**Background**

People who walk on a prosthetic foot trip when the toe does not clear the ground, and struggle on slopes when the ankle stays at one angle. Our microprocessor ankle-foot prosthesis needs a powered linear actuator that sets the ankle angle while the foot is in the air and holds it while the user stands on it. The prosthesis has its own battery, controller and ankle angle sensor.

**Goals**

- Move the unloaded foot and shoe, equal to 2 kg at the actuator: 30 N in ordinary walking, 35 N rated at 12.5 mm/s, with short peaks of 50 N.
- Hold 4.4 kN along its length, the stance load of a 116 kg user, with no power.
- Stay where it is if power fails.
- Last 3 million strides.

**Constraints**

- It joins two 8 mm (g6) cross pins, 84 mm apart at one end of ankle travel and 106.5 mm at the other. The lever at the ankle is 40 mm.
- Each pin sits in a fork 20 mm wide inside, whose ends are rounded at 8 mm from the pin's centre. The pin may lie up to 10° out of square with the actuator. The frame supplies spacers.
- Nothing may reach more than 13 mm beyond a pin's centre. Between the forks the body must fit a 55 mm circle; a flexible electrical lead may leave it on one side.
- Mass: 350 g at most.
- Supply: 7.4 V battery, at most 11 W while lifting.
- It works under a foot cover on days of up to 40 °C, moving at every stride, among sweat, road salt, dust and splashes.
- Volume: 1,500 a year. Factory cost: €450 each, with tooling spread over five years.

**Design reasoning**

## Two loads a hundred times apart

The actuator moves 35 N but holds 4,400 N, and never both at once. So the motor is sized for the foot, and something else must carry the body. The pins give a stroke of 106.5 − 84 = 22.5 mm, about 33° on the 40 mm lever.

## Holding the body without power

| Question | Chosen | Alternative | Why it loses |
|---|---|---|---|
| What holds 4.4 kN | Plain trapezoidal threads | Ball screw and brake | At 3 mm a turn the brake must hold about 4,400 × 3 / 2π = 2,100 N mm |
| How to gain 3 mm a turn | Right-hand and left-hand threads of 1.5 mm in one nut | One thread of 3 mm lead | Its lead angle is 4.9° against 5.9° of friction, and its nut needs a 4.4 kN thrust bearing |
| Where the motor goes | Ring motor round the nut | Geared motor alongside | Gears, shaft bearings and a second housing cost money and room |
| Stator type | Claw-pole stepper | Slotted stator | 24 magnet poles call for many small coils; claws need two plain ring coils |

The cost aim settles the last two rows. The result is a motorised turnbuckle: the nut turns, and the eyes' pins keep both screws from turning, apart from the bearings' tilt. Stance load passes from screw to nut to screw, clear of the motor.

The threads are 12 × 1.5. Their lead angle is 2.4°, well below the 5.9° of greased bronze on steel. The tightest place is the upper thread at the short stop, with about five turns engaged if the tapered ends count. One turn has 26 mm² of flank, so the pressure is 4,400 / (5 × 26) = 34 MPa, or 38 MPa on the 4.5 full-depth turns alone.

## A rotor with no bearings of its own

The nut climbs half the stroke, 11.25 mm, through a 20 mm stator. A magnet that always fills the stator must be at least 31.25 mm long; I use 38 mm, Ø23 outside and Ø17 inside.

The air gap is 0.4 mm, so centring matters. The nut's plain middle is bored to 12 mm, and the upper screw's crests, ground to 11.97, run in it. They overlap by 3.6 mm at the long stop and 14.9 mm at the short one, always across the stator's middle, so side pull has little lever.

The magnet is bonded in six lengthwise strips of elastic paste, with air between. A filled recess would press the warming bronze's growth into a brittle ring.

## Torque, current and heat

At 3 mm a turn, 12.5 mm/s is 250 rpm. With fresh grease (friction 0.1) the two threads ask 2 × 5.62 mm × tan 8.34° = 1.65 N mm for each newton. I allow 3 N for the seal, 4 N mm for acceleration and 12 N mm for side pull:

- Rated: 38 × 1.65 + 16 = 79 N mm.
- Rated with worn threads (friction 0.17, more side pull): about 124 N mm.
- Estimated pull-out at 250 rpm on 2.5 A: 150 N mm, still to be tested.

The 50 N peak needs 103 N mm new and 161 worn. A boost of 3.3 A should give 178, but only at half speed.

Each coil has 100 turns of 0.475 mm wire, about 1 ohm. I estimate a mean loss of 4.2 W in steady walking. At 10 K/W under the cover the can reaches 40 + 42 = 82 °C on the hottest day. The magnet grade bears 150 °C, the winding's wire 155 °C at an estimated 92 °C, and the bellows least, 100 °C. The foot's angle sensor shows a lost step, so the actuator needs no encoder. But by then the low toe may have tripped the user, and 124 of 150 N mm leaves 17% where steppers are commonly given 30%. So magnet and coils must grow until worn threads leave that reserve at 35 N and 50 N, and every lift, peaks included, stays under 11 W; whether that fits in the 3.3 mm of radius and 42 g still free has to be worked out.

## Eyes that flex at every stride

A lined spherical bearing, 8 × 16 × 8, accepts the pin's misalignment; its static rating of 15 kN is 3.4 times the load. One eye design serves both ends. Its M8 × 1 shank is drawn up to 10 kN so that the joint does not open in stance. The Ø6 waist stretches enough to keep preload after settling, at 10,000 / 28.3 = 354 MPa: less a quarter for scatter and 0.008 mm of settling in 0.05 mm of spring, 7.5 − 1.6 = 5.9 kN is left against 4.4 kN. It flares in a 3 mm radius, because the head bends there.

## Stops, seal and wiring

A thread run hard against a shoulder would wedge. A tab on the nut therefore meets a lug sideways at each end of travel. Each lug overlaps the tab by 0.8 mm; the nut climbs 1.5 mm a turn, so the tab clears by 0.7 mm on the turn before. The threads are cut in phase with the tab and with a flat on the upper screw. That flat keys the cap, and the cap's lug keys the ring below it, so the stops need no setting.

A three-fold bellows covers the lower screw and nut. It breathes through three filters behind holes in the cap. One flex circuit takes the four coil ends to four solder pads, and clear epoxy seals the terminals.

## Materials and processes at 1,500 a year

| Piece | Material | Process | What it asks of the shape |
|---|---|---|---|
| Eyes | 17-4PH stainless, H1025 | Turned, milled, bore ground | Waist and shoulder in one fine cut |
| Screws | 420 stainless | Turned, tapped, crests ground | Neck for thread run-out |
| Nut | Phosphor bronze | Turned, milled | Guide bored after threading |
| Cap, collar | 7075-T6 aluminium | Turned, milled | Flat seats for the preload |
| Two stator rings | 6061-T6 aluminium | Turned, milled | Short pilots, glue grooves |
| Cups, pole plates | Galvanised steel DX51D | Stamped, cups drawn | Constant sheet, bend radii |
| Bobbins | PBT-GF30 | Injection moulded | Draft, thin even walls |
| Bellows | CR rubber | Moulded on a core | Rounded folds |
| Collar washer | 301 stainless | Cut from sheet | Flat |
| Flex circuit | Copper-clad polyimide | Etched | Tracks in one copper layer |
| Magnet, bearings, spiral rings, fasteners | – | Bought | – |

Stamping pays because the stator is two like halves: one tool for each cup and plate, and one bobbin mould, make 3,000 of each a year. The turned aluminium parts need no casting dies.

## Assembly and service

1. Wind the bobbins, dip-solder the wire ends to their pins and measure the coils.
2. Build the stator on a mandrel, weld its seam in spots and bond on both rings.
3. Clamp the cap between upper screw and eye, then run the greased rotor on.
4. Slide the stator over 0.3 mm film on the magnet and fit three M3 screws. The film must draw out freely, which proves 0.3 mm of gap when new; wear and tilt may leave 0.4 − 0.22 = 0.18 mm.
5. Clamp collar, bellows and washer between lower eye and screw. With the nut at its short stop, run this end in until an 84 mm gauge enters both eyes.
6. Snap on the bellows, tape the stator, solder the flex and pot it.

For service the bellows' lip comes off by hand, the foot end unscrews from the nut, and the three cap screws then release the stator. The foot end is set with the gauge again afterwards. The eye joints stay locked.

## Against the brief

| Target | Verdict |
|---|---|
| 84 to 106.5 mm between pins | Met as drawn, 7.5 turns × 3 mm = 22.5 mm, with no travel to spare; the gauge sets the 84 mm end, and the stops' tolerance at the other is to be worked out |
| 8 mm pins, 10° tilt, 20 mm fork | Met by the metal parts; bearing allows 15°, head is 12 mm wide, and at 10° the collar stays 10.6 cos 10° − 9.8 sin 10° = 8.7 mm from the pin's centre, clear of the fork's 8 mm. The folded bellows is to be checked there |
| 13 mm beyond pin | Met: 11 mm in line, 11.2 mm when tilted or turned |
| 55 mm circle | Met with the present motor: 24.2 mm from the axis at the potting; only the flex reaches further. To be checked with the larger one |
| 35 N at 12.5 mm/s | Reserve missed with worn threads: an estimated 17%, not 30%; to be tested |
| 50 N peak | Reserve missed with worn threads: an estimated 10%, not 30%; to be tested; half speed only |
| 4.4 kN unpowered | Threads lock by calculation; eyes to be tested |
| Stays put without power | To be tested under vibration; threads lock by calculation |
| 350 g | Estimated 308 g with the present motor; to be weighed with the larger one |
| 7.4 V | To be tested with the larger motor; estimated need of the present one 6.5 V |
| 11 W lifting | Missed with worn threads (12.4 W at 30 N, 12.7 W at 35 N), on the boost (over 14 W) and new: about 11.5 W at 35 N (8.2 W in the warm coils, 2.1 W at the nut, 0.5 V × 2.5 A = 1.25 W in the controller), all before losses in the iron; the larger motor must bring it down |
| 3 million strides | To be tested |
| 40 °C, sweat, salt, dust, splashes | To be tested; the collar, bare aluminium between stainless parts, must first be anodised against salt, which the model doesn't show yet |
| €450 | Not costed; to be done before release, with tooling spread over 7,500 units; like stator halves, one eye design and no gears, rotor bearings or encoder serve it |

The eye's flare is the weakest place. I estimate 850 MPa there at the highest preload, so 420 bar ordered to yield at 860 MPa would leave almost no margin. 420 can also pit in road salt. A broken eye drops the user, so both eyes are of 17-4PH stainless aged to H1025, which yields at 1,000 MPa or more, 18% above the estimate, and resists salt better. The bar costs more, and the flare needs a fatigue test in salt water. Thread backlash of 2 × 0.08 mm gives 0.23° of play at the ankle. The lower screw has no stop of its own; only the foot's pin keeps its setting.

## Open points

Besides the tests, checks, costing and anodising named in the table, two points hold up release:

- Eye flare: until it has passed its fatigue test in salt water.
- Larger motor, which the model that follows doesn't have yet: until it is shown to fit, and its torque and watts are measured at 35 N and 50 N with worn threads.

design.py (build123d, millimetres) builds the pieces and their assembly, and ends with product, the parts list, where each made piece names the folder of its shop programs. Its other words: bodies: what moves as one, the first standing still; joins: how the copies of a body hold; joints: a tree, each at 0 in the pose drawn; flexible: thin and springy; stops: copies that meet at the end of a range; couples: gears, screws, belts and cables; springs: their two ends; cables: drawn only; order: each copy with the way it comes from, and how far; show: about six seconds of the product at work; stands: false if it is held, hung or bolted down; mounted: what a wall, door or bench holds; part_of: the larger machine; in_place: wound, tied or threaded where it sits; carries: the load of its use; yearly: how many are made in a year; spec: the ratings, loads, sizes and flows of such a product; lead: screwed in along its way; drives: what moves each axis; tools: tool points with their payload. Part 1 of 2:

FILE: design.py
"""Linear actuator of a microprocessor prosthetic ankle: a stepper motor turns a long nut on a right-hand and a left-hand screw."""
from math import cos, radians, sin, sqrt, tan

from build123d import *


# ---- Strut
EYE_DISTANCE = 96
SHORTEST, LONGEST = 84, 106.5  # 22.5 of stroke is 33 degrees at the ankle on a lever of 40
FIT = 0.05  # play at the upper screw's flat, round the root of a bobbin's peg, and under the collar's washer
CLOSE_FIT = 0.03  # comes off the diameter of all that centres the rotor in the stator
EDGE = 0.3  # lead-in chamfers, and the radius in a shoulder
ROOM = 0.1  # round a bead, a terminal block or a shank's flare

# ---- Spherical plain bearing GE8 C (ISO 12240-1), and its spiral retaining rings
PIN_D, BALL_D, BALL_W = 8, 13, 8  # the bore takes the prosthesis's 8 g6 pin
RACE_D, RACE_W = 16, 5
SEAT_D = 15.99  # 16 M7: a tighter seat would pinch the ball, so the two rings retain the race
LINER_T, BALL_PLAY = 0.4, 0.03
CLIP_D, CLIP_BORE, CLIP_T = 16.7, 15, 0.46
CLIP_ENDS, CLIP_GAP = (165, 200), 40  # degrees: where the spiral ends in the upper and the lower eye, and how far on it begins
CLIP_GROOVE_D, CLIP_GROOVE_W, CLIP_GROOVE_R = 16.7, 0.6, 0.1

HEAD_R, HEAD_W, HEAD_TOP = 11.2, 12, 11
NECK_ANGLE = 35
SHOULDER, SHOULDER_D = 11.5, 12.2  # below the bore; the cone ends in a short round foot
MOUTH_D, MOUTH_ANGLE = 17.8, 30
# Drawn up to 10 kN (15 N m), with locking compound, the long waisted shank and its grip spring 0.05. After a quarter of scatter
# and 0.008 of settling 5.9 kN are left, of which the stance load takes 2.5; the solid thread then swings by 50 MPa.
SHANK_D, SHANK_PITCH, SHANK_L = 8, 1, 19  # M8 x 1
SHANK_CHAMFER = 0.65  # to under the thread's root
WAIST_D, WAIST_END = 6, 9.5
# The head flexes over the waist at every stride. The waist flares in a wide radius, and a small one blends that into the shoulder, in one fine cut with no step or tool mark.
FLARE_R, FLARE_ANGLE, BLEND_R = 3, 60, 0.6
FLARE_D = WAIST_D + 2 * (FLARE_R - (FLARE_R - BLEND_R) * cos(radians(FLARE_ANGLE)))
SHANK_WAY_D, WAY_MOUTH_D = 8.5, FLARE_D + 2 * ROOM  # through cap and collar; the countersink clears the flare
SHANK_HOLE_D, SHANK_HOLE_L = 3.2, 3.5  # it ends short of the turns that carry the load

# ---- Lead screws and nut: trapezoidal thread 12 x 1.5, in MoS2 grease; its lead angle of 2.4 degrees, against 6 of friction, locks it
THREAD_D, PITCH, FLANK = 12, 1.5, 15
CREST_D = THREAD_D - CLOSE_FIT  # ground to +-0.004 after threading, in one holding with the pilot
ROOT_D, NUT_MINOR_D, NUT_ROOT_D = 10.2, 10.5, 12.05  # the nut's roots hold +-0.02; they only limit the rotor's tilt, and keep the flanks from wedging
ROOT_W = 0.54  # at the bottom of each groove; it leaves 0.08 of backlash
UPPER_SCREW_L, TIP_CHAMFER = 30.5, 0.5  # its crests reach 1.3 past the stator's middle; five turns or more of each thread carry the stance, at 35 MPa or less
TIP_GAP = 2  # between the screws at the short stop; they still clear if the foot end is a turn too deep
SCREW_HEAD_D, SCREW_HEAD_L, SCREW_NECK_D, SCREW_NECK_L = 13, 1.3, 10.1, 4.8  # the neck bears 335 MPa of the eye's preload, of 600
LOWER_HEAD_L, BREAK = 0.6, 0.1
# The wall of 1.1 round the M8 thread takes 110 MPa of hoop stress from its flanks, and beyond the shank's end up to 140 MPa of the stance load.
SCREW_BORE_D, TAP_RUN = SHANK_D - SHANK_PITCH, 1.5 * SHANK_PITCH  # the tap runs so far past the shank, and the drill so far past the tap
SOCKET_AF, SOCKET_PILOT_D = 6, 6.1  # for a 6 mm hexagon key
NUT_D, NUT_L, NUT_LOWER_THREAD_L, NUT_UPPER_THREAD_L = 17, 51, 16, 10.5
NUT_CHAMBER_D, NUT_NOSE = 12.6, 1
# The nut's plain middle is bored to 12 H7 after threading, and is the rotor's guide. The upper screw's crests run in it over nearly 4 (long stop) to 15 (short stop),
# always across the stator's middle, so the magnet's side pull has no lever.
GUIDE_D, GUIDE_LOW, GUIDE_RELIEF = THREAD_D, 22.5, 1.3  # from the nut's lower end; the relief under the thread holds grease
NUT_FLANGE_D, NUT_FLANGE_T = 19, 1.5
NUT_HOLE_D, NUT_HOLE_Z = 2, 19  # vents the room between the screws, which the grease would shut
AIRWAY_W, AIRWAY_DEPTH, AIRWAY_END = 2.5, 0.5, 9  # leads from that hole out from under the magnet
NUT_DROP = 9  # from the upper screw's seat to the top of the nut
MAGNET_D, MAGNET_L = 23, 38  # long enough to fill the stator wherever the nut has climbed to
# The magnet is centred on the dry seat and bonded only in a recess, with an elastic two-part paste (shear modulus 3 MPa), so it takes none of the body's weight.
# The paste is laid in six lengthwise strips 2 wide, with air between: they bulge sideways when the bronze warms, where a filled recess would burst the magnet.
BOND_LOW, BOND_HIGH, BOND_T, BOND_RAMP = 28, 46, 0.5, 1.2  # from the nut's lower end
# Off centre at the worst: play in the guide 0.025, the three fits 0.045, run-out of screw, seat, magnet and claws 0.05, and wear in 3 million strides 0.03.
# That is 0.15 at the stator's middle, and with the tilt that the roots allow 0.22 at its lowest claws. The magnet pulls 170 N for each mm: 20 N new, 25 N worn.
AIR_GAP = 0.4

# ---- Travel stops: the nut's tab meets a lug sideways, and passes it on the turn before as long as the bite is under 1.3
# The bite is made in, to 0.15: the threads are cut in phase with the nut's tab and the screw's flat, that flat keys the cap, and the cap's lug keys the ring.
TAB_R, TAB_W, TAB_ANGLE = 12.6, 4, 90
LUG_W, LUG_BITE, LUG_PLAY = 4, 0.8, 0.01
CAP_LUG_R = 11.4  # the ring's lug, which the magnet passes, ends at the stator's bore
KEY_D, KEY_T, KEY_FLAT, KEY_ROOM = 15.6, 1, 6.9, 0.5  # the upper screw's flange and its flat, which faces the tab; the room round it in the cap
KEYWAY_PLAY = 0.15  # on each side of the cap's lug, in the ring's rim
CUTTER_R = 1.3  # inside corners of tab, lugs and notch

# ---- Cap
CAP_D, CAP_H = 34.5, 13.5
CAP_TOP_D, CAP_SLOPE, CAP_CORNER = 12.6, 10, 5
CAP_BORE, CAP_ROOF, CAP_WEB = 32, 4.2, 2
CAP_POCKET_D = 31
CAP_FLAT = 17  # screw seats, from the axis
CAP_SCREWS, CAP_SCREW_ANGLE, CAP_SCREW_Z = 3, 90, 4
CAP_SCREW_D, CAP_SCREW_L, CAP_HOLE_D = 3, 4, 3.4  # ISO 7380 M3 x 4; the bellows breathes through the three holes between them
VENT_MOUTH_D = 3.9  # those three are countersunk
BUTTON_D, BUTTON_H, BUTTON_RIM, BUTTON_KEY, BUTTON_SOCKET = 5.7, 1.65, 0.25, 2, 1.1

# ---- Grooved ring
RING_D, RING_H, RING_NOSE = 41, 7.2, 1.3
GROOVE_D, GROOVE_Z, GROOVE_W = 33, 2.5, 2.7
RING_FLAT, RING_LIP = 16.8, 0.8  # a flat under each vent hole of the cap
NOTCH_ANGLE, NOTCH_W, NOTCH_R = 217, 5.5, 17.3  # way for the harness
SPIGOT_H, RING_BORE, RING_RECESS_D = 7.4, 26, 28
RIM_D, RIM_H = 28, 1.6  # on top of the spigot; it lets the cap seat only with the lug in its keyway
VENT_D, VENT_SEAT_D, VENT_SEAT_L = 3, 4, 1.7
FILTER_D, FILTER_T = 4.1, 1.5  # keeps dust and splashes out; the cap shuts it in
PILOT_H, PILOT_PLAY = 0.7, 0.2  # of both rings, in the punched holes of the stator's cups
GLUE_R, GLUE_W, GLUE_DEPTH = 15.6, 1, 0.3  # both rings are centred on a mandrel while they cure; 0.85 of wall stays under the flats

# ---- Stator: two like halves back to back, each drawn with its terminals toward +X
STATOR_D, HALF_H, SHEET, PLATE_T = 42, 10, 0.8, 1  # SHEET is the cups' wall
TERMINAL_ANGLE = 230
CUP_CORNER, CUP_HOLE_D, SEAM = 1.3, 30, 0.2  # the inner plates meet, and the cups' rims leave a seam, which is laser-welded in spots under the tape
WINDOW_W, WINDOW_H, WINDOW_CORNER = 12.8, 3.4, 1  # for the terminal block
SLOT_W, SLOT_H, PLATE_TAB_W = 21.6, 1.1, 19.4  # the inner plate's tabs lie in a slot of the cup's rim
CLAWS, CLAW_ROOT, CLAW_TIP, CLAW_H, CLAW_BEND = 12, 3.4, 0.7, 7.5, 0.8  # 48 steps a turn; thick roots carry the flux, and pointed tips leak little
CLAW_PHASE = 360 / CLAWS / 8  # turned over, the other half lies a quarter of a claw pitch on
PLATE_BORE, INNER_PLATE_D, OUTER_PLATE_D = 28, STATOR_D - 2 * SHEET, 39.4  # the inner plate fills its cup, with no air in the flux's way
PEG_D, PEG_H, PEG_R, PEG_ANGLE, PEG_PLAY = 2, 1.6, 17.6, 120, 0.1
DOWEL_L, DOWEL_HOLE_D = 4, 2.03  # ISO 2338 2 x 4, bonded into the ring
BOBBIN_BORE, BOBBIN_D, BOBBIN_WALL, BOBBIN_TAPER = 26.2, 38.6, 0.8, 0.15  # its cheeks end 1.3 from the seam's laser spots
BOBBIN_MOUTH = 0.5  # clears the claws' bends
WIRE_D, ENAMEL_D, LAYERS, LAYER_TURNS = 0.475, 0.52, 10, 10  # layer-wound in a room 5.3 to 5.6 wide and 5.3 high; the thickest wire builds 4.6 nested and 5.2 at the crossovers
COIL_OHMS, COIL_AMPS = 1, 2.5  # the crest of the sine
BLOCK_W, BLOCK_BACK, BLOCK_FRONT = 12, 17.2, 20.4  # it lies in the inner plate's notch, flush with the cheek and out of the wire's way
LEAD_Y, LEAD_W, LEAD_DEPTH = 4.1, 0.8, 0.55  # a groove in block and cheek takes the start wire to the hub, under the layers
TERMINAL_D, TERMINAL_L, TERMINAL_GRIP = 0.8, 5, 2.5
WRAP_TURNS, WRAP_FILLET = 3, 0.15  # of each wire end, in the 1.8 between block and flex
TERMINAL_HOLE_D = 0.7  # the pin's knurl cuts into it
TERMINALS = (-4.5, 2.9)  # across the block
TAPE_W, TAPE_T, TAPE_GAP = 12.7, 0.1, 38  # the gap in degrees
CREASE_W, CREASE_DEPTH = 0.3, 0.06  # where the tape sinks into the seam, and round the plates' tabs

# ---- Flex circuit, drawn from the middle of the terminals
FLEX_T, FLEX_X = 0.2, 22.2  # polyimide film, rolled copper and cover film
FOOT_W, FOOT_LOW, FOOT_HIGH = 12.7, -3.6, 3
RISER_LEFT, ARM_LOW, TRACE_BAND = -4.5, 10.5, 6.5
FLEX_TOP, FLEX_END, FLEX_KNEE = 24, 25, 14
PEAK_FOOT, PEAK_LEFT, PEAK_RIGHT = 10.2, 12.7, 20
FLEX_HOLE_D, FLEX_HOLES = 3.6, ((15.5, 20.9), (21.5, 13.6))
LAND_D, LAND_HOLE_D = 1.7, 1
BEAD_D, BEAD_H = 2, 0.8
PAD_L, PAD_W, PAD_SOLDER_H = 2.7, 1.1, 0.4
PADS = {"J1": (14.1, 11.6, 0), "J2": (20, 20.4, 90), "J3": (14.7, 13.6, 0), "J4": (15.2, 16, -20)}  # place and angle; yellow, green, red and blue wire
POT_W, POT_H, POT_LOBE, POT_FILM = 19.5, 15.5, 2.2, 0.4
MOUND = ((18.5, 17, 12.4, 3), (21.2, 16, 11.6, 3.5), (22.7, 14.2, 8.6, 3.3), (23.6, 10.5, 4.4, 2))  # distance from the axis, width, height, corner

# ---- Bellows, and what holds its two beads
BELLOWS_D, BELLOWS_WALL = 41.6, 0.8
FOLDS = ((14.2, 6.6), (21.5, 11.5), (12.9, 16), (20.3, 20.5), (12.1, 25.5), (19.4, 31.6))  # radius and depth of the wall's corners
CUFF_H, FLOOR_R, FOLD_RADIUS = 3, 11, 1.1
# The top lip is stretched 7% over the ring's cone, and its thin nose drops into a groove that is open to the outside. It comes off again by hand.
LIP_BORE, LIP_T, LIP_SEAT_D, LIP_SEAT_W = 37, 1.5, 37.6, 1.3  # as moulded; seated, it is stretched 2% and squeezed 13%
LOW_BEAD_R, BEAD_W, BEAD_DEPTH, SQUEEZE = 7.5, 1.4, 1.5, 0.2  # the wall beside the lower bead is squeezed by a fifth
HOOK_D, HOOK_H, HOOK_BORE, HOOK_WEB, HOOK_RECESS_R = 39.6, 3, 25.4, 2, 15.2
HOOK_LAND, HOOK_NOSE_D = 0.2, 37.4
COLLAR_D, COLLAR_SKIRT, COLLAR_WEB, COLLAR_SEAT_D = 19.6, 0.9, 1.5, 12.4  # the eye's foot centres it
COLLAR_HUB_D = 11.6  # the screw bears on it, in line with its own neck
WASHER_T, WASHER_BORE = 1, 11.8  # it lies round the hub, and the bellows presses it against the screw's head

# ---- What follows from these
LOWER_EYE_Z = HEAD_TOP
UPPER_EYE_Z = LOWER_EYE_Z + EYE_DISTANCE
CAP_Z = UPPER_EYE_Z - SHOULDER - CAP_H
RING_Z = CAP_Z - RING_H
SEAM_Z = RING_Z - HALF_H
BELLOWS_Z = SEAM_Z - HALF_H
COLLAR_Z = LOWER_EYE_Z + SHOULDER
WASHER_Z = COLLAR_Z + COLLAR_WEB
LOWER_SCREW_Z = WASHER_Z + WASHER_T
UPPER_SCREW_Z = CAP_Z + CAP_H - CAP_WEB
NUT_TOP_Z = UPPER_SCREW_Z - NUT_DROP
NUT_Z = NUT_TOP_Z - NUT_L
BELLOWS_L = BELLOWS_Z - WASHER_Z
STROKE = (SHORTEST - EYE_DISTANCE, LONGEST - EYE_DISTANCE)
LOWER_SCREW_L = UPPER_SCREW_Z - LOWER_SCREW_Z + STROKE[0] - TIP_GAP - UPPER_SCREW_L
DEGREES_A_MM = 360 / (2 * PITCH)
TURNS = tuple(s * DEGREES_A_MM for s in STROKE)
CAP_LUG_Z = NUT_TOP_Z - STROKE[0] / 2 - LUG_BITE - CAP_Z
RING_LUG_Z = NUT_TOP_Z - STROKE[1] / 2 - NUT_FLANGE_T + LUG_BITE - RING_Z
CAP_LUG_ANGLE, RING_LUG_ANGLE = ((TAB_ANGLE - t) % 360 for t in TURNS)
LUG_OFFSET = (TAB_W + LUG_W) / 2 + LUG_PLAY
STATOR_BORE_R = MAGNET_D / 2 + AIR_GAP
BOBBIN_H, BLOCK_H = HALF_H - SHEET - 2 * PLATE_T, PLATE_T + BOBBIN_WALL
COIL_TURNS = LAYERS * LAYER_TURNS
DOWEL_ANGLE = TERMINAL_ANGLE - PEG_ANGLE
VENT_ANGLE = CAP_SCREW_ANGLE + 180 / CAP_SCREWS
TERMINAL_SPOTS = [(side * y, side * BLOCK_H / 2) for side in (1, -1) for y in TERMINALS]
UP = (Align.CENTER, Align.CENTER, Align.MIN)
DOWN = (Align.CENTER, Align.CENTER, Align.MAX)


def polar(r, angle):
    return r * cos(radians(angle)), r * sin(radians(angle))


def outline(points, plane=Plane.XY):
    """A face through corners (u, v), or (u, v, radius) where they are rounded."""
    with BuildSketch(plane) as face:
        Polygon(*[p[:2] for p in points], align=None)
        for p in points:
            if len(p) > 2:
                fillet(face.vertices().sort_by_distance((*p[:2], 0))[0], p[2])
    return face.sketch


def drilled(d, start, depth):
    """Half the section of a hole that is drilled up along Z, with the drill's point."""
    return outline([(0, start), (d / 2, start), (d / 2, start + depth), (0, start + depth + d / 2 / tan(radians(59)))], Plane.XZ)


def thread_turn(root_d, open_d, left):
    """One turn of the trapezoidal groove, which starts on +X at z = 0."""
    half = ROOT_W / 2 + abs(open_d - root_d) / 2 * tan(radians(FLANK))
    section = outline([(root_d / 2, -ROOT_W / 2), (open_d / 2, -half), (open_d / 2, half), (root_d / 2, ROOT_W / 2)], Plane.XZ)
    with BuildPart() as turn:
        with BuildLine():
            Helix(PITCH, PITCH, THREAD_D / 2, lefthand=left)
        sweep(section, is_frenet=True)
    return turn.part


def leads(phase, low, high):
    """Where the turns start that cut a thread from low to high."""
    first = low - 1.5 * PITCH + (phase - low + 1.5 * PITCH) % PITCH
    return [first + k * PITCH for k in range(int((high + PITCH / 2 - first) / PITCH) + 1)]


# ---- Eyes
NECK_R, NECK_Z = polar(HEAD_R, -NECK_ANGLE)
SHOULDER_R = SHOULDER_D / 2
CONE_END = NECK_Z - (NECK_R - SHOULDER_R) / tan(radians(NECK_ANGLE))
CROWN_R = sqrt(HEAD_R**2 - HEAD_TOP**2)
MOUTH_DEPTH = (MOUTH_D - SEAT_D) / 2 / tan(radians(MOUTH_ANGLE))
SHANK_END = -SHOULDER - SHANK_L
BLEND_CORNER_R = FLARE_D / 2 - BLEND_R * tan(radians(90 - FLARE_ANGLE) / 2)
FLARE = [(WAIST_D / 2, -SHOULDER - (BLEND_CORNER_R - WAIST_D / 2) / tan(radians(FLARE_ANGLE)), FLARE_R), (BLEND_CORNER_R, -SHOULDER, BLEND_R), (SHOULDER_R, -SHOULDER)]
SHANK_PROFILE = [
    (SHANK_D / 2 - SHANK_CHAMFER, SHANK_END), (SHANK_D / 2, SHANK_END + SHANK_CHAMFER),
    (SHANK_D / 2, -SHOULDER - WAIST_END - 2 * SHANK_CHAMFER), (WAIST_D / 2, -SHOULDER - WAIST_END, 1),
    *FLARE, (SHOULDER_R, CONE_END)]
WAY_CHAMFER = (WAY_MOUTH_D - SHANK_WAY_D) / 2


def make_eye():
    with BuildPart() as eye:
        with BuildSketch(Plane.XZ):  # a ball that runs into a cone
            with BuildLine():
                Polyline((CROWN_R, HEAD_TOP), (0, HEAD_TOP), (0, CONE_END), (SHOULDER_R, CONE_END), (NECK_R, NECK_Z))
                ThreePointArc((NECK_R, NECK_Z), (HEAD_R, 0), (CROWN_R, HEAD_TOP))
            make_face()
        revolve(axis=Axis.Z)
        revolve(outline([(0, SHANK_END), *SHANK_PROFILE, (0, CONE_END)], Plane.XZ), Axis.Z)
        Box(3 * HEAD_R, HEAD_W, -3 * SHANK_END, mode=Mode.INTERSECT)
        half_bore = [(SEAT_D / 2, RACE_W / 2), (CLIP_GROOVE_D / 2, RACE_W / 2, CLIP_GROOVE_R), (CLIP_GROOVE_D / 2, RACE_W / 2 + CLIP_GROOVE_W, CLIP_GROOVE_R),
                     (SEAT_D / 2, RACE_W / 2 + CLIP_GROOVE_W), (SEAT_D / 2, HEAD_W / 2 - MOUTH_DEPTH), (MOUTH_D / 2, HEAD_W / 2), (0, HEAD_W / 2)]
        revolve(outline([(r, -y, *corner) for r, y, *corner in half_bore[::-1]] + half_bore), Axis.Y, mode=Mode.SUBTRACT)
        revolve(drilled(SHANK_HOLE_D, SHANK_END, SHANK_HOLE_L), Axis.Z, mode=Mode.SUBTRACT)
    return eye.part


def make_bearing_race():
    with BuildPart() as race:
        Cylinder(RACE_D / 2, RACE_W)
        chamfer(race.edges().filter_by(GeomType.CIRCLE), 0.2)
        Sphere(BALL_D / 2 + LINER_T, mode=Mode.SUBTRACT)
    return race.part


def make_bearing_liner():
    with BuildPart() as liner:
        Sphere(BALL_D / 2 + LINER_T)
        Cylinder(RACE_D / 2, RACE_W, mode=Mode.INTERSECT)
        Sphere(BALL_D / 2 + BALL_PLAY, mode=Mode.SUBTRACT)
    return liner.part


def make_bearing_ball():
    with BuildPart() as ball:
        Sphere(BALL_D / 2)
        Cylinder(BALL_D, BALL_W, mode=Mode.INTERSECT)
        Hole(PIN_D / 2)
        chamfer(ball.edges().filter_by(GeomType.CIRCLE).filter_by(lambda e: abs(e.radius - PIN_D / 2) < 0.01), 0.15)
    return ball.part


def make_spiral_ring():
    with BuildPart() as ring:  # two turns of flat wire, drawn as one ring with a step where the upper turn ends
        revolve(outline([(CLIP_BORE / 2, 0), (CLIP_D / 2, 0), (CLIP_D / 2, CLIP_T), (CLIP_BORE / 2, CLIP_T)], Plane.XZ), Axis.Z)
        with BuildSketch(Plane.XY.offset(CLIP_T / 2)):
            Polygon((0, 0), (CLIP_D, 0), polar(CLIP_D, CLIP_GAP), align=None)
        extrude(amount=CLIP_T, mode=Mode.SUBTRACT)
    return ring.part


# ---- Screws and rotor
HEAD_SEAT_R, SCREW_NECK_R = (SCREW_HEAD_D - CLOSE_FIT) / 2, SCREW_NECK_D / 2
THREAD_RISE, KEY_END = (CREST_D - SCREW_NECK_D) / 2, SCREW_HEAD_L + KEY_T
RUN_OUT = SCREW_NECK_L - PITCH  # the neck takes the thread's run-out
PLAIN_HEAD = [(HEAD_SEAT_R - BREAK, 0), (HEAD_SEAT_R, BREAK), (HEAD_SEAT_R, LOWER_HEAD_L), (SCREW_NECK_R, LOWER_HEAD_L + HEAD_SEAT_R - SCREW_NECK_R, 0.4)]
KEYED_HEAD = [(HEAD_SEAT_R - EDGE, 0), (HEAD_SEAT_R, EDGE), (HEAD_SEAT_R, SCREW_HEAD_L),
              (KEY_D / 2 - EDGE, SCREW_HEAD_L), (KEY_D / 2, SCREW_HEAD_L + EDGE), (KEY_D / 2, KEY_END), (SCREW_NECK_R, KEY_END, 0.2)]
UPPER_TAP_L, LOWER_TAP_L = (SHANK_L - grip + TAP_RUN for grip in (CAP_WEB, COLLAR_WEB + WASHER_T))


def thread_profile(length):
    return [(SCREW_NECK_R, SCREW_NECK_L), (CREST_D / 2, SCREW_NECK_L + THREAD_RISE), (CREST_D / 2, length - TIP_CHAMFER), (SCREW_NECK_R, length)]


def lead_screw(length, head, tapped, left):
    """It stands on its seat; the eye's shank enters there, and the key at the far end."""
    with BuildPart() as screw:
        revolve(outline([(0, RUN_OUT), (SCREW_NECK_R, RUN_OUT), *thread_profile(length), (0, length)], Plane.XZ), Axis.Z)
        turn = thread_turn(ROOT_D, THREAD_D + 0.4, left)
        for z in leads(0, SCREW_NECK_L, length):
            add(turn.moved(Pos(0, 0, z)), mode=Mode.SUBTRACT)
        revolve(outline([(0, 0), *head, (SCREW_NECK_R, RUN_OUT), (0, RUN_OUT)], Plane.XZ), Axis.Z)
        revolve(drilled(SCREW_BORE_D, 0, tapped + TAP_RUN), Axis.Z, mode=Mode.SUBTRACT)
        Cylinder(SHANK_D / 2, tapped, align=UP, mode=Mode.SUBTRACT)
        Cone(SHANK_D / 2 + EDGE, SHANK_D / 2, EDGE, align=UP, mode=Mode.SUBTRACT)
        with BuildSketch(Plane.XY.offset(tapped + TAP_RUN)):
            RegularPolygon(SOCKET_AF / 2, 6, major_radius=False)
            Circle(SOCKET_PILOT_D / 2)
        extrude(amount=length - tapped - TAP_RUN, mode=Mode.SUBTRACT)
        with Locations((0, 0, length)):
            Cone(SOCKET_PILOT_D / 2, SOCKET_PILOT_D / 2 + 2 * EDGE, 2 * EDGE, align=DOWN, mode=Mode.SUBTRACT)
    return screw.part


def make_upper_screw():
    with BuildPart() as screw:
        add(lead_screw(UPPER_SCREW_L, KEYED_HEAD, UPPER_TAP_L, left=False))
        with Locations((KEY_FLAT, 0, 0)):
            Box(KEY_D, KEY_D, RUN_OUT, align=(Align.MIN, Align.CENTER, Align.MIN), mode=Mode.SUBTRACT)
    return screw.part


def make_lower_screw():
    return lead_screw(LOWER_SCREW_L, PLAIN_HEAD, LOWER_TAP_L, left=True)


NUT_LEAD_IN = (NUT_CHAMBER_D - NUT_MINOR_D) / 2
NUT_PHASES = ((LOWER_SCREW_Z - NUT_Z + PITCH / 2) % PITCH, (UPPER_SCREW_Z - NUT_Z + PITCH / 2) % PITCH)
NUT_THREADS = ((0, NUT_LOWER_THREAD_L), (NUT_L - NUT_UPPER_THREAD_L, NUT_L))
GUIDE_HIGH = NUT_L - NUT_UPPER_THREAD_L - GUIDE_RELIEF
GUIDE_PROFILE = [(NUT_CHAMBER_D / 2, GUIDE_HIGH), (GUIDE_D / 2, GUIDE_HIGH - EDGE), (GUIDE_D / 2, GUIDE_LOW + EDGE), (NUT_CHAMBER_D / 2, GUIDE_LOW)]
NUT_SEAT_R = (NUT_D - CLOSE_FIT) / 2
BOND_RECESS = [(NUT_SEAT_R, BOND_LOW), (NUT_D / 2 - BOND_T, BOND_LOW + BOND_RAMP), (NUT_D / 2 - BOND_T, BOND_HIGH - BOND_RAMP), (NUT_SEAT_R, BOND_HIGH)]
NUT_OUTSIDE = [(NUT_SEAT_R - NUT_NOSE, 0), (NUT_SEAT_R, NUT_NOSE), *BOND_RECESS, (NUT_SEAT_R, NUT_L - NUT_FLANGE_T)]


def thread_core(low, high):
    return [(NUT_CHAMBER_D / 2, low), (NUT_MINOR_D / 2, low + NUT_LEAD_IN), (NUT_MINOR_D / 2, high - NUT_LEAD_IN), (NUT_CHAMBER_D / 2, high)]


def tab_outline():
    with BuildSketch() as flange:
        Rectangle(2 * TAB_R, TAB_W, align=(Align.MIN, Align.CENTER))
        Circle(TAB_R, mode=Mode.INTERSECT)
        Circle(NUT_FLANGE_D / 2)
        fillet(flange.vertices().filter_by(lambda v: abs(abs(v.Y) - TAB_W / 2) < 0.01 and v.X < NUT_FLANGE_D / 2), CUTTER_R)
    return flange.sketch


def make_nut():
    with BuildPart() as nut:
        revolve(outline([(0, 0), *NUT_OUTSIDE, (0, NUT_L - NUT_FLANGE_T)], Plane.XZ), Axis.Z)
        extrude(tab_outline().moved(Pos(0, 0, NUT_L - NUT_FLANGE_T)), NUT_FLANGE_T)
        revolve(outline([(0, 0), *thread_core(*NUT_THREADS[0]), *thread_core(*NUT_THREADS[1]), (0, NUT_L)], Plane.XZ), Axis.Z, mode=Mode.SUBTRACT)
        for phase, ends, left in zip(NUT_PHASES, NUT_THREADS, (True, False)):
            turn = thread_turn(NUT_ROOT_D, NUT_MINOR_D - 0.4, left)
            for z in leads(phase, *ends):
                add(turn.moved(Pos(0, 0, z)), mode=Mode.SUBTRACT)
        revolve(outline(GUIDE_PROFILE, Plane.XZ), Axis.Z)
        with BuildSketch(Plane.YZ):
            with Locations((0, NUT_HOLE_Z)):
                Circle(NUT_HOLE_D / 2)
        extrude(amount=NUT_D, mode=Mode.SUBTRACT)
        with BuildSketch(Plane.YZ.offset(NUT_SEAT_R)):
            SlotCenterPoint((0, (NUT_HOLE_Z + AIRWAY_END) / 2), (0, AIRWAY_END), AIRWAY_W)
        extrude(amount=AIRWAY_DEPTH, both=True, mode=Mode.SUBTRACT)
    return nut.part


def make_magnet():
    with BuildPart() as magnet:
        Cylinder(MAGNET_D / 2, MAGNET_L, align=DOWN)
        Hole(NUT_D / 2)
        chamfer(magnet.edges().filter_by(GeomType.CIRCLE), EDGE)
    return magnet.part


# ---- Cap and grooved ring
def lug_pocket(d, lug_r, side):
    """A round pocket, less the stop lug that stands in from its wall to lug_r, beside +X."""
    with BuildSketch() as pocket:
        Circle(d / 2)
        with Locations((0, side * LUG_OFFSET)):
            Rectangle(d, LUG_W, align=(Align.MIN, Align.CENTER), mode=Mode.SUBTRACT)
        Circle(lug_r)
        fillet(pocket.vertices().filter_by(lambda v: abs(Vector(v).length - d / 2) < 0.01 and abs(abs(v.Y - side * LUG_OFFSET) - LUG_W / 2) < 0.01), CUTTER_R)
    return pocket.sketch


def key_recess():
    """Takes the upper screw's flange, and bears on its flat."""
    with BuildSketch() as recess:
        Circle(KEY_D / 2 + KEY_ROOM)
        with Locations((KEY_FLAT + FIT, 0)):
            Rectangle(KEY_D, 2 * KEY_D, align=(Align.MIN, Align.CENTER), mode=Mode.SUBTRACT)
        fillet(recess.vertices().filter_by(lambda v: abs(v.X - KEY_FLAT - FIT) < 0.01), CUTTER_R)
    return recess.sketch


ROOF_Z = CAP_H - CAP_ROOF
KEY_Z = ROOF_Z + KEY_T
CAP_PROFILE = [(CAP_D / 2 - EDGE, 0), (CAP_D / 2, EDGE), (CAP_D / 2, CAP_H - (CAP_D - CAP_TOP_D) / 2 * tan(radians(CAP_SLOPE)), CAP_CORNER), (CAP_TOP_D / 2, CAP_H)]
CAP_INSIDE = [(CAP_BORE / 2 + EDGE, 0), (CAP_BORE / 2, EDGE), (CAP_BORE / 2, CAP_LUG_Z, EDGE), (SCREW_HEAD_D / 2 + EDGE, CAP_LUG_Z), (SCREW_HEAD_D / 2 + EDGE, KEY_Z),
              (SCREW_HEAD_D / 2, KEY_Z + EDGE), (SCREW_HEAD_D / 2, CAP_H - CAP_WEB, EDGE),
              (SHANK_WAY_D / 2, CAP_H - CAP_WEB), (SHANK_WAY_D / 2, CAP_H - WAY_CHAMFER), (WAY_MOUTH_D / 2, CAP_H)]


def make_cap():
    with BuildPart() as cap:
        revolve(outline(CAP_PROFILE + CAP_INSIDE[::-1], Plane.XZ), Axis.Z)
        extrude(lug_pocket(CAP_POCKET_D, CAP_LUG_R, 1).moved(Location((0, 0, CAP_LUG_Z), CAP_LUG_ANGLE)), ROOF_Z - CAP_LUG_Z, mode=Mode.SUBTRACT)
        extrude(key_recess().moved(Location((0, 0, ROOF_Z), TAB_ANGLE)), KEY_T, mode=Mode.SUBTRACT)
        chamfer(cap.faces().filter_by(Plane.XY).filter_by_position(Axis.Z, ROOF_Z - 0.01, ROOF_Z + 0.01)[0].inner_wires()[0].edges(), EDGE)
        with PolarLocations(CAP_FLAT, CAP_SCREWS, CAP_SCREW_ANGLE):
            Box(CAP_D, CAP_D, CAP_H, align=(Align.MIN, Align.CENTER, Align.MIN), mode=Mode.SUBTRACT)
        with PolarLocations(CAP_BORE / 2, 2 * CAP_SCREWS, CAP_SCREW_ANGLE):
            with Locations((0, 0, CAP_SCREW_Z)):
                Cylinder(CAP_HOLE_D / 2, CAP_D - CAP_BORE + 1, rotation=(0, 90, 0), mode=Mode.SUBTRACT)
        with PolarLocations(CAP_D / 2, CAP_SCREWS, VENT_ANGLE):
            with Locations((0, 0, CAP_SCREW_Z)):
                Cone(VENT_MOUTH_D / 2 - 1, VENT_MOUTH_D / 2 + 1, 2, rotation=(0, 90, 0), mode=Mode.SUBTRACT)
    return cap.part


SPIGOT_R, SPIGOT_TOP, PILOT_R = (CAP_BORE - CLOSE_FIT) / 2, RING_H + SPIGOT_H, (CUP_HOLE_D - PILOT_PLAY) / 2
RING_TOP, KEYWAY_W = SPIGOT_TOP + RIM_H, LUG_W + 2 * KEYWAY_PLAY
RING_FOOT = [(PILOT_R - EDGE, -PILOT_H), (PILOT_R, EDGE - PILOT_H), (PILOT_R, 0), (RING_D / 2, 0)]
RING_PROFILE = [*RING_FOOT, (RING_D / 2, GROOVE_Z - EDGE), (RING_D / 2 - EDGE, GROOVE_Z), (GROOVE_D / 2, GROOVE_Z), (GROOVE_D / 2, GROOVE_Z + GROOVE_W),
                (RING_D / 2 - EDGE, GROOVE_Z + GROOVE_W), (RING_D / 2, GROOVE_Z + GROOVE_W + EDGE), (RING_D / 2, RING_H, RING_NOSE), (SPIGOT_R, RING_H, EDGE),
                (SPIGOT_R, SPIGOT_TOP - EDGE), (SPIGOT_R - EDGE, SPIGOT_TOP), (RIM_D / 2, SPIGOT_TOP, EDGE), (RIM_D / 2, RING_TOP - EDGE), (RIM_D / 2 - EDGE, RING_TOP)]
RING_INSIDE = [(RING_BORE / 2 + EDGE, RING_TOP), (RING_BORE / 2, RING_TOP - EDGE), (RING_BORE / 2, RING_LUG_Z, EDGE), (STATOR_BORE_R, RING_LUG_Z), (STATOR_BORE_R, -PILOT_H)]
RING_RECESS_Z = RING_LUG_Z + EDGE
VENTS = [Pos(0, 0, RING_H + CAP_SCREW_Z) * place * Rot(0, -90, 0) for place in PolarLocations(SPIGOT_R, CAP_SCREWS, VENT_ANGLE)]  # Z points inward


def keyway_section():
    """Across the rim, with a lead-in on both sides."""
    half = [(KEYWAY_W / 2, 0), (KEYWAY_W / 2, RIM_H - EDGE), (KEYWAY_W / 2 + 2 * EDGE, RIM_H + EDGE)]
    return outline([(LUG_OFFSET + side * y, z) for side in (1, -1) for y, z in half[::side]], Plane.YZ)


def glue_groove():
    with BuildSketch() as groove:
        Circle(GLUE_R + GLUE_W / 2)
        Circle(GLUE_R - GLUE_W / 2, mode=Mode.SUBTRACT)
    return groove.sketch


def make_grooved_ring():
    with BuildPart() as ring:
        revolve(outline(RING_PROFILE + RING_INSIDE, Plane.XZ), Axis.Z)
        extrude(lug_pocket(RING_RECESS_D, STATOR_BORE_R, -1).moved(Location((0, 0, -PILOT_H), RING_LUG_ANGLE)), PILOT_H + RING_RECESS_Z, mode=Mode.SUBTRACT)
        with BuildSketch(Plane.XY.offset(RING_LIP)):
            with PolarLocations(RING_FLAT, CAP_SCREWS, VENT_ANGLE):
                Rectangle(RING_D, RING_D, align=(Align.MIN, Align.CENTER))
        extrude(amount=RING_H - RING_LIP, mode=Mode.SUBTRACT)
        with BuildSketch():
            with PolarLocations(NOTCH_R, 1, NOTCH_ANGLE):
                RectangleRounded(2 * NOTCH_W, NOTCH_W, CUTTER_R, align=(Align.MIN, Align.CENTER))
        extrude(amount=RING_H, mode=Mode.SUBTRACT)
        extrude(keyway_section().moved(Location((0, 0, SPIGOT_TOP), CAP_LUG_ANGLE)), CAP_BORE, dir=(*polar(1, CAP_LUG_ANGLE), 0), mode=Mode.SUBTRACT)
        extrude(glue_groove(), GLUE_DEPTH, mode=Mode.SUBTRACT)
        with PolarLocations(PEG_R, 1, DOWEL_ANGLE):
            Cylinder(DOWEL_HOLE_D / 2, GROOVE_Z, align=UP, mode=Mode.SUBTRACT)
        with PolarLocations(SPIGOT_R, CAP_SCREWS, CAP_SCREW_ANGLE):
            with Locations((0, 0, RING_H + CAP_SCREW_Z)):
                Cylinder(CAP_SCREW_D / 2, CAP_BORE - RING_BORE + 1, rotation=(0, 90, 0), mode=Mode.SUBTRACT)
        for vent in VENTS:
            revolve(vent * drilled(VENT_SEAT_D, 0, VENT_SEAT_L), Axis(vent), mode=Mode.SUBTRACT)
        with Locations(*VENTS):
            Cylinder(VENT_D / 2, CAP_BORE - RING_BORE, align=UP, mode=Mode.SUBTRACT)
    return ring.part


def make_vent_filter():
    with BuildPart() as disc:
        Cylinder(FILTER_D / 2, FILTER_T, align=DOWN)
    return disc.part


def make_button_screw():
    with BuildPart() as screw:
        with BuildSketch(Plane.XZ):
            with BuildLine():
                crown, rim = (0.6 * BUTTON_KEY, BUTTON_H), (BUTTON_D / 2, BUTTON_RIM)
                Polyline(crown, (0, BUTTON_H), (0, -CAP_SCREW_L), (CAP_SCREW_D / 2 - EDGE, -CAP_SCREW_L), (CAP_SCREW_D / 2, EDGE - CAP_SCREW_L), (CAP_SCREW_D / 2, 0), (BUTTON_D / 2, 0), rim)
                RadiusArc(crown, rim, BUTTON_D / 2)
            make_face()
        revolve(axis=Axis.Z)
        with BuildSketch(Plane.XY.offset(BUTTON_H)):
            RegularPolygon(BUTTON_KEY / 2, 6, major_radius=False)
        extrude(amount=-BUTTON_SOCKET, mode=Mode.SUBTRACT)
    return screw.part


def make_dowel():
    with BuildPart() as dowel:
        Cylinder(PEG_D / 2, DOWEL_L, align=UP)
        chamfer(dowel.edges().filter_by(GeomType.CIRCLE), 0.2)
    return dowel.part


# ---- Stator
PEG_HOLES = [polar(PEG_R, side * PEG_ANGLE) for side in (1, -1)]
WINDOW = [(-SLOT_W / 2, 0), (SLOT_W / 2, 0), (SLOT_W / 2, SLOT_H), (WINDOW_W / 2, SLOT_H), (WINDOW_W / 2, WINDOW_H, WINDOW_CORNER),
          (-WINDOW_W / 2, WINDOW_H, WINDOW_CORNER), (-WINDOW_W / 2, SLOT_H), (-SLOT_W / 2, SLOT_H)]


def make_stator_cup():
    with BuildPart() as cup:
        r = STATOR_D / 2
        revolve(outline([(r - SHEET, SEAM / 2), (r, SEAM / 2), (r, HALF_H, CUP_CORNER), (CUP_HOLE_D / 2, HALF_H), (CUP_HOLE_D / 2, HALF_H - SHEET),
                         (r - SHEET, HALF_H - SHEET, CUP_CORNER - SHEET)], Plane.XZ), Axis.Z)
        extrude(outline(WINDOW, Plane.YZ), STATOR_D, dir=(1, 0, 0), mode=Mode.SUBTRACT)
        with Locations(*PEG_HOLES):
            Hole((PEG_D + PEG_PLAY) / 2)
    return cup.part


CLAW_HEEL = STATOR_BORE_R + PLATE_T + CLAW_BEND  # where the bend starts
CLAW_KNEE = PLATE_T + CLAW_BEND  # and how high it ends
INNER_CLAW_ANGLE, OUTER_CLAW_ANGLE = CLAW_PHASE, 180 / CLAWS - CLAW_PHASE


def claw():
    """One pole tooth on +X, bent up from the plate."""
    with BuildPart() as tooth:
        extrude(outline([(PLATE_BORE / 2 + 1, 0), (PLATE_BORE / 2 + 1, PLATE_T), (STATOR_BORE_R + PLATE_T, PLATE_T, CLAW_BEND), (STATOR_BORE_R + PLATE_T, CLAW_H),
                         (STATOR_BORE_R, CLAW_H), (STATOR_BORE_R, 0, CLAW_KNEE)], Plane.XZ), CLAW_ROOT / 2, both=True)
        for side in (1, -1):
            flank = [(side * CLAW_ROOT / 2, CLAW_KNEE), (side * CLAW_ROOT / 2, CLAW_H), (side * CLAW_TIP / 2, CLAW_H)]
            extrude(outline(flank, Plane.YZ), PLATE_BORE, dir=(1, 0, 0), mode=Mode.SUBTRACT)
    return tooth.part


def inner_plate_outline():
    with BuildSketch() as rim:
        Rectangle(STATOR_D, PLATE_TAB_W, align=(Align.MIN, Align.CENTER))
        Circle(STATOR_D / 2, mode=Mode.INTERSECT)
        Circle(INNER_PLATE_D / 2)
        with Locations((BLOCK_BACK - ROOM, 0)):
            Rectangle(STATOR_D, BLOCK_W + 2 * ROOM, align=(Align.MIN, Align.CENTER), mode=Mode.SUBTRACT)
    return rim.sketch


def pole_plate(rim, first_claw):
    with BuildPart() as plate:
        extrude(rim, PLATE_T)
        Hole(PLATE_BORE / 2)
        with Locations(*PEG_HOLES):
            Hole((PEG_D + PEG_PLAY) / 2)
        with PolarLocations(0, CLAWS, first_claw):
            add(claw())
    return plate.part


def make_inner_pole_plate():
    return pole_plate(inner_plate_outline(), INNER_CLAW_ANGLE)


def make_outer_pole_plate():
    with BuildSketch() as rim:
        Circle(OUTER_PLATE_D / 2)
    return pole_plate(rim.sketch, OUTER_CLAW_ANGLE)


HUB_R, CHEEK = BOBBIN_BORE / 2 + BOBBIN_WALL + BOBBIN_TAPER / 2, BOBBIN_WALL + BOBBIN_TAPER
COIL_R, LEAD_Z = HUB_R + LAYERS * ENAMEL_D, CHEEK - LEAD_DEPTH


def make_bobbin():
    with BuildPart() as bobbin:
        draft = BOBBIN_H / 2 * tan(radians(1))
        half = [(BOBBIN_BORE / 2 + draft, BOBBIN_MOUTH), (BOBBIN_BORE / 2 + draft + BOBBIN_MOUTH, 0), (BOBBIN_D / 2, 0), (BOBBIN_D / 2, BOBBIN_WALL), (HUB_R, CHEEK, EDGE)]
        revolve(outline([(BOBBIN_BORE / 2, BOBBIN_H / 2), *half, *[(r, BOBBIN_H - z, *corner) for r, z, *corner in half[::-1]]], Plane.XZ), Axis.Z)
        with Locations((BLOCK_BACK, 0, -PLATE_T)):  # terminal block
            Box(BLOCK_FRONT - BLOCK_BACK, BLOCK_W, BLOCK_H, align=(Align.MIN, Align.CENTER, Align.MIN))
        with BuildSketch(Plane.XY.offset(LEAD_Z)):  # lead-in groove
            with Locations((0, LEAD_Y)):
                Rectangle(BLOCK_FRONT, LEAD_W, align=(Align.MIN, Align.CENTER))
            Circle(HUB_R, mode=Mode.SUBTRACT)
        extrude(amount=LEAD_DEPTH + 2 * EDGE, mode=Mode.SUBTRACT)
        with BuildSketch(Plane.YZ.offset(BLOCK_FRONT)):
            with Locations(*[(y, BLOCK_H / 2 - PLATE_T) for y in TERMINALS]):
                Circle(TERMINAL_HOLE_D / 2)
        extrude(amount=-TERMINAL_GRIP, mode=Mode.SUBTRACT)
        with Locations(PEG_HOLES[0]):  # one peg keys both inner plates, the other the outer plate and the cup
            Cone(PEG_D / 2 - ROOM, PEG_D / 2 - FIT, PEG_H, align=DOWN)
            with Locations((0, 0, BOBBIN_H)):
                Cone(PEG_D / 2 - FIT, PEG_D / 2 - ROOM, PEG_H, align=UP)
    return bobbin.part


def make_coil():
    with BuildPart() as coil:
        revolve(outline([(HUB_R, CHEEK, EDGE), (COIL_R, CHEEK, EDGE), (COIL_R, BOBBIN_H - CHEEK, EDGE), (HUB_R, BOBBIN_H - CHEEK, EDGE)], Plane.XZ), Axis.Z)
    return coil.part


def make_terminal_pin():
    with BuildPart() as pin:
        Cylinder(TERMINAL_D / 2, TERMINAL_L, align=UP)
    return pin.part


WRAP_L, WRAP_R = WRAP_TURNS * ENAMEL_D, TERMINAL_D / 2 + ENAMEL_D

def make_wire_wrap():
    with BuildPart() as wrap:  # a wire end on its pin, filled with solder; its turns are drawn as rings
        with BuildSketch(Plane.XZ):
            r = WRAP_R - ENAMEL_D / 4
            Polygon((TERMINAL_D / 2, 0), (r, 0), (r, WRAP_L - ENAMEL_D / 4), (TERMINAL_D / 2, WRAP_L + WRAP_FILLET), align=None)
            with Locations(*[(WRAP_R - WIRE_D / 2, (k + 0.5) * ENAMEL_D) for k in range(WRAP_TURNS)]):
                Circle(WIRE_D / 2)
        revolve(axis=Axis.Z)
    return wrap.part


def make_tape():
    with BuildPart() as tape:
        with BuildSketch():
            Circle(STATOR_D / 2 + TAPE_T)
            Circle(STATOR_D / 2, mode=Mode.SUBTRACT)
            Polygon((0, 0), polar(STATOR_D, -TAPE_GAP / 2), polar(STATOR_D, TAPE_GAP / 2), align=None, mode=Mode.SUBTRACT)
        extrude(amount=TAPE_W / 2, both=True)
        r = STATOR_D / 2 + TAPE_T
        revolve(outline([(r - CREASE_DEPTH, 0), (r + CREASE_DEPTH, -CREASE_W), (r + CREASE_DEPTH, CREASE_W)], Plane.XZ), Axis.Z, mode=Mode.SUBTRACT)
        with BuildPart(mode=Mode.SUBTRACT):  # the outline of the slot and of the two tabs in it
            with BuildSketch(Plane.YZ):
                Rectangle(SLOT_W, 2 * SLOT_H)
                Rectangle(PLATE_TAB_W, 2 * PLATE_T, mode=Mode.SUBTRACT)
            extrude(amount=STATOR_D)
            Cylinder(r - CREASE_DEPTH / 2, TAPE_W, mode=Mode.SUBTRACT)
    return tape.part


# ---- Flex circuit
RISER_RIGHT, ARM_HIGH = RISER_LEFT + TRACE_BAND, ARM_LOW + TRACE_BAND
FLEX_OUTLINE = [(-FOOT_W / 2, FOOT_LOW, 2.2), (FOOT_W / 2, FOOT_LOW, 2.2), (FOOT_W / 2, FOOT_HIGH, 2.2), (RISER_RIGHT, FOOT_HIGH, 0.8), (RISER_RIGHT, ARM_LOW, 1),
                (FLEX_END, ARM_LOW), (FLEX_END, FLEX_KNEE, 3), (PEAK_RIGHT, FLEX_TOP, 3), (PEAK_LEFT, FLEX_TOP, 3.5), (PEAK_FOOT, ARM_HIGH, 1), (RISER_LEFT, ARM_HIGH, 6),
                (RISER_LEFT, FOOT_HIGH + 0.3, 0.8), (-FOOT_W / 2, FOOT_HIGH - 0.8, 1.5)]
FLEX_PLANE = Plane.YZ.offset(FLEX_X)


def make_flex_circuit():
    with BuildPart() as flex:
        extrude(outline(FLEX_OUTLINE), FLEX_T)
        with Locations(*FLEX_HOLES):
            Hole(FLEX_HOLE_D / 2)
        with Locations(*TERMINAL_SPOTS):
            Hole(LAND_HOLE_D / 2)
    return flex.part


TERMINAL_X = BLOCK_FRONT - TERMINAL_GRIP


def make_solder_bead():
    with BuildPart() as bead:
        with BuildSketch(Plane.XZ):
            with BuildLine():
                Polyline((0, BEAD_H), (0, 0), (BEAD_D / 2, 0))
                TangentArc((0, BEAD_H), (BEAD_D / 2, 0), tangent=(1, 0))
            make_face()
        revolve(axis=Axis.Z)
        Cylinder(TERMINAL_D / 2, TERMINAL_X + TERMINAL_L - FLEX_X - FLEX_T, align=UP, mode=Mode.SUBTRACT)
    return bead.part


def make_pad_solder():
    with BuildPart() as pillow:
        Box(PAD_L, PAD_W, PAD_SOLDER_H, align=UP)
        fillet(pillow.edges().group_by(Axis.Z)[-1], 0.9 * PAD_SOLDER_H)
    return pillow.part


def make_potting():
    with BuildPart() as resin:
        with BuildSketch(Plane.YZ) as film:
            Rectangle(POT_W - POT_LOBE, POT_H - POT_LOBE)
            with GridLocations(POT_W - 2.5 * POT_LOBE, POT_H - 2 * POT_LOBE, 2, 2):
                Circle(POT_LOBE)
            with GridLocations(POT_W - 2 * POT_LOBE, 0, 2, 1):
                Ellipse(POT_LOBE, 1.3 * POT_LOBE)
            fillet(film.vertices().filter_by(lambda v: abs(v.X) < POT_W / 2 - 0.1 and abs(v.Y) > 0.1), 1)
        extrude(amount=STATOR_D)
        Cylinder(STATOR_D / 2 + POT_FILM, POT_H + 2, mode=Mode.INTERSECT)
        for x, wide, high, corner in MOUND:  # the mound over the joints
            with BuildSketch(Plane.YZ.offset(x)):
                RectangleRounded(wide, high, corner)
        loft()
        Cylinder(STATOR_D / 2, POT_H + 2, mode=Mode.SUBTRACT)
        add(make_tape(), mode=Mode.SUBTRACT)
        with Locations((FLEX_X, 0, 0)):  # the resin is left out round the terminal blocks and the coils' wire ends
            Box(FLEX_X, BLOCK_W + ROOM, 2 * BLOCK_H + 1, align=(Align.MAX, Align.CENTER, Align.CENTER), mode=Mode.SUBTRACT)
        extrude(outline(FLEX_OUTLINE, FLEX_PLANE), FLEX_T, mode=Mode.SUBTRACT)
        with Locations(FLEX_PLANE.offset(FLEX_T)):
            with Locations(*TERMINAL_SPOTS):
                add(make_solder_bead(), mode=Mode.SUBTRACT)
                Cylinder(TERMINAL_D / 2, TERMINAL_X + TERMINAL_L - FLEX_X - FLEX_T, align=UP, mode=Mode.SUBTRACT)
    return resin.part


# ---- Bellows
def make_bellows():
    with BuildPart() as bellows:
        r, floor = (BELLOWS_D - BELLOWS_WALL) / 2, -BELLOWS_L - BELLOWS_WALL / 2
        with BuildSketch(Plane.XZ):
            with BuildLine():
                FilletPolyline((r, -LIP_T / 2), (r, -CUFF_H), *[(a, -z) for a, z in FOLDS], (FLOOR_R, floor), (LOW_BEAD_R + BEAD_W / 2, floor), radius=FOLD_RADIUS)
                offset(amount=BELLOWS_WALL / 2)
            make_face()
        revolve(axis=Axis.Z)
        revolve(outline([(LIP_BORE / 2 + EDGE, 0), (LIP_BORE / 2, -EDGE), (LIP_BORE / 2, EDGE - LIP_T), (LIP_BORE / 2 + EDGE, -LIP_T),
                         (BELLOWS_D / 2, -LIP_T), (BELLOWS_D / 2, 0, 0.4)], Plane.XZ), Axis.Z)
        top = -BELLOWS_L
        revolve(outline([(LOW_BEAD_R, top), (LOW_BEAD_R, top - BEAD_DEPTH), (LOW_BEAD_R + BEAD_W, top - BEAD_DEPTH), (LOW_BEAD_R + BEAD_W, top)], Plane.XZ), Axis.Z)
    return bellows.part


HOOK_OUTSIDE = [(PILOT_R - EDGE, PILOT_H), (PILOT_R, PILOT_H - EDGE), (PILOT_R, 0), (LIP_SEAT_D / 2, 0), (LIP_SEAT_D / 2, -LIP_SEAT_W),
                (HOOK_D / 2, -LIP_SEAT_W), (HOOK_D / 2, -LIP_SEAT_W - HOOK_LAND), (HOOK_NOSE_D / 2, -HOOK_H)]
HOOK_INSIDE = [(HOOK_RECESS_R + HOOK_H - HOOK_WEB, -HOOK_H), (HOOK_RECESS_R, -HOOK_WEB), (HOOK_BORE / 2 + EDGE, -HOOK_WEB), (HOOK_BORE / 2, EDGE - HOOK_WEB), (HOOK_BORE / 2, PILOT_H)]


def make_bellows_ring():
    with BuildPart() as ring:
        revolve(outline(HOOK_OUTSIDE + HOOK_INSIDE, Plane.XZ), Axis.Z)
        extrude(glue_groove(), -GLUE_DEPTH, mode=Mode.SUBTRACT)
    return ring.part


COLLAR_RIM, COLLAR_TOP = COLLAR_WEB - (1 - SQUEEZE) * BELLOWS_WALL, COLLAR_WEB + WASHER_T
COLLAR_OUTSIDE = [(COLLAR_HUB_D / 2 - EDGE, COLLAR_TOP), (COLLAR_HUB_D / 2, COLLAR_TOP - EDGE), (COLLAR_HUB_D / 2, COLLAR_WEB - FIT), (LOW_BEAD_R, COLLAR_WEB - FIT),
                  (LOW_BEAD_R, COLLAR_WEB - BEAD_DEPTH - ROOM), (LOW_BEAD_R + BEAD_W + ROOM, COLLAR_WEB - BEAD_DEPTH - ROOM), (LOW_BEAD_R + BEAD_W + ROOM, COLLAR_RIM),
                  (COLLAR_D / 2, COLLAR_RIM), (COLLAR_D / 2, -COLLAR_SKIRT, 0.5)]
COLLAR_INSIDE = [(COLLAR_SEAT_D / 2 + EDGE, -COLLAR_SKIRT), (COLLAR_SEAT_D / 2, EDGE - COLLAR_SKIRT), (COLLAR_SEAT_D / 2, 0),
                 (WAY_MOUTH_D / 2, 0), (SHANK_WAY_D / 2, WAY_CHAMFER), (SHANK_WAY_D / 2, COLLAR_TOP)]


def make_collar():
    with BuildPart() as collar:
        revolve(outline(COLLAR_OUTSIDE + COLLAR_INSIDE, Plane.XZ), Axis.Z)
    return collar.part


def make_collar_washer():
    with BuildPart() as washer:
        Cylinder(COLLAR_D / 2, WASHER_T, align=UP)
        Hole(WASHER_BORE / 2)
    return washer.part


# ---- Places
STATOR = Location((0, 0, SEAM_Z), TERMINAL_ANGLE)
HALVES = [STATOR, STATOR * Rot(180, 0, 0)]
EYES = [Pos(0, 0, UPPER_EYE_Z), Pos(0, 0, LOWER_EYE_Z) * Rot(0, 180, 0)]
BEARINGS = [Pos(0, 0, z) * Rot(90, 0, 0) for z in (UPPER_EYE_Z, LOWER_EYE_Z)]
FLEX = STATOR * FLEX_PLANE.location

if __name__ == "__main__":
    eye, race, liner, ball, spiral = make_eye(), make_bearing_race(), make_bearing_liner(), make_bearing_ball(), make_spiral_ring()
    cup, inner_plate, outer_plate, bobbin, coil = make_stator_cup(), make_inner_pole_plate(), make_outer_pole_plate(), make_bobbin(), make_coil()
    button, disc, pin, wrap, bead, pillow = make_button_screw(), make_vent_filter(), make_terminal_pin(), make_wire_wrap(), make_solder_bead(), make_pad_solder()
    assembly = Compound(children=[
        *[place * eye for place in EYES],  # Eye
        *[place * race for place in BEARINGS],  # Bearing race
        *[place * liner for place in BEARINGS],  # Bearing liner
        *[place * ball for place in BEARINGS],  # Bearing ball
        *[place * Rot(0, flip, end) * Pos(0, 0, RACE_W / 2) * spiral for place, end in zip(BEARINGS, CLIP_ENDS) for flip in (0, 180)],  # Spiral ring
        Pos(0, 0, CAP_Z) * make_cap(),  # Cap-1
        Location((0, 0, UPPER_SCREW_Z), TAB_ANGLE) * Rot(180, 0, 0) * make_upper_screw(),  # Upper screw-1
        Pos(0, 0, RING_Z) * make_grooved_ring(),  # Grooved ring-1
        *[Pos(0, 0, CAP_Z + CAP_SCREW_Z) * place * Rot(0, 90, 0) * button for place in PolarLocations(CAP_FLAT, CAP_SCREWS, CAP_SCREW_ANGLE)],  # Button screw
        *[Pos(0, 0, RING_Z) * vent * Pos(0, 0, VENT_SEAT_L) * disc for vent in VENTS],  # Vent filter
        Pos(*polar(PEG_R, DOWEL_ANGLE), RING_Z + GROOVE_Z - DOWEL_L) * make_dowel(),  # Dowel-1
        *[half * cup for half in HALVES],  # Stator cup
        *[half * inner_plate for half in HALVES],  # Inner pole plate
        *[half * Pos(0, 0, HALF_H - SHEET) * Rot(180, 0, 0) * outer_plate for half in HALVES],  # Outer pole plate
        *[half * Pos(0, 0, PLATE_T) * bobbin for half in HALVES],  # Bobbin
        *[half * Pos(0, 0, PLATE_T) * coil for half in HALVES],  # Coil
        *[FLEX * Pos(*spot, TERMINAL_X - FLEX_X) * pin for spot in TERMINAL_SPOTS],  # Terminal pin
        *[FLEX * Pos(*spot, BLOCK_FRONT - FLEX_X) * wrap for spot in TERMINAL_SPOTS],  # Wire wrap
        FLEX * make_flex_circuit(),  # Flex circuit-1
        *[FLEX * Pos(*spot, FLEX_T) * bead for spot in TERMINAL_SPOTS],  # Solder bead
        *[FLEX * Location((x, y, FLEX_T), angle) * pillow for x, y, angle in PADS.values()],  # Pad solder
        STATOR * make_tape(),  # Tape-1
        STATOR * make_potting(),  # Potting-1
        Location((0, 0, NUT_Z), TAB_ANGLE) * make_nut(),  # Nut-1
        Pos(0, 0, NUT_TOP_Z - NUT_FLANGE_T) * make_magnet(),  # Magnet-1
        Pos(0, 0, BELLOWS_Z) * make_bellows_ring(),  # Bellows ring-1
        Pos(0, 0, BELLOWS_Z) * make_bellows(),  # Bellows-1
        Pos(0, 0, COLLAR_Z) * make_collar(),  # Collar-1
        Pos(0, 0, WASHER_Z) * make_collar_washer(),  # Collar washer-1
        Location((0, 0, LOWER_SCREW_Z), TAB_ANGLE) * make_lower_screw(),  # Lower screw-1
    ])

BEARING = "spherical plain bearing GE8 C, 8 x 16 x 8, PTFE lined, 15 kN static"
SWIVEL = {"tilt": [-15, 15], "lean": [-15, 15], "turn": [-180, 180]}
OUTWARD = [*polar(1, TERMINAL_ANGLE), 0]


def on_stator(x, y, z):
    return [round(v, 2) for v in (STATOR * Pos(x, y, z)).position]
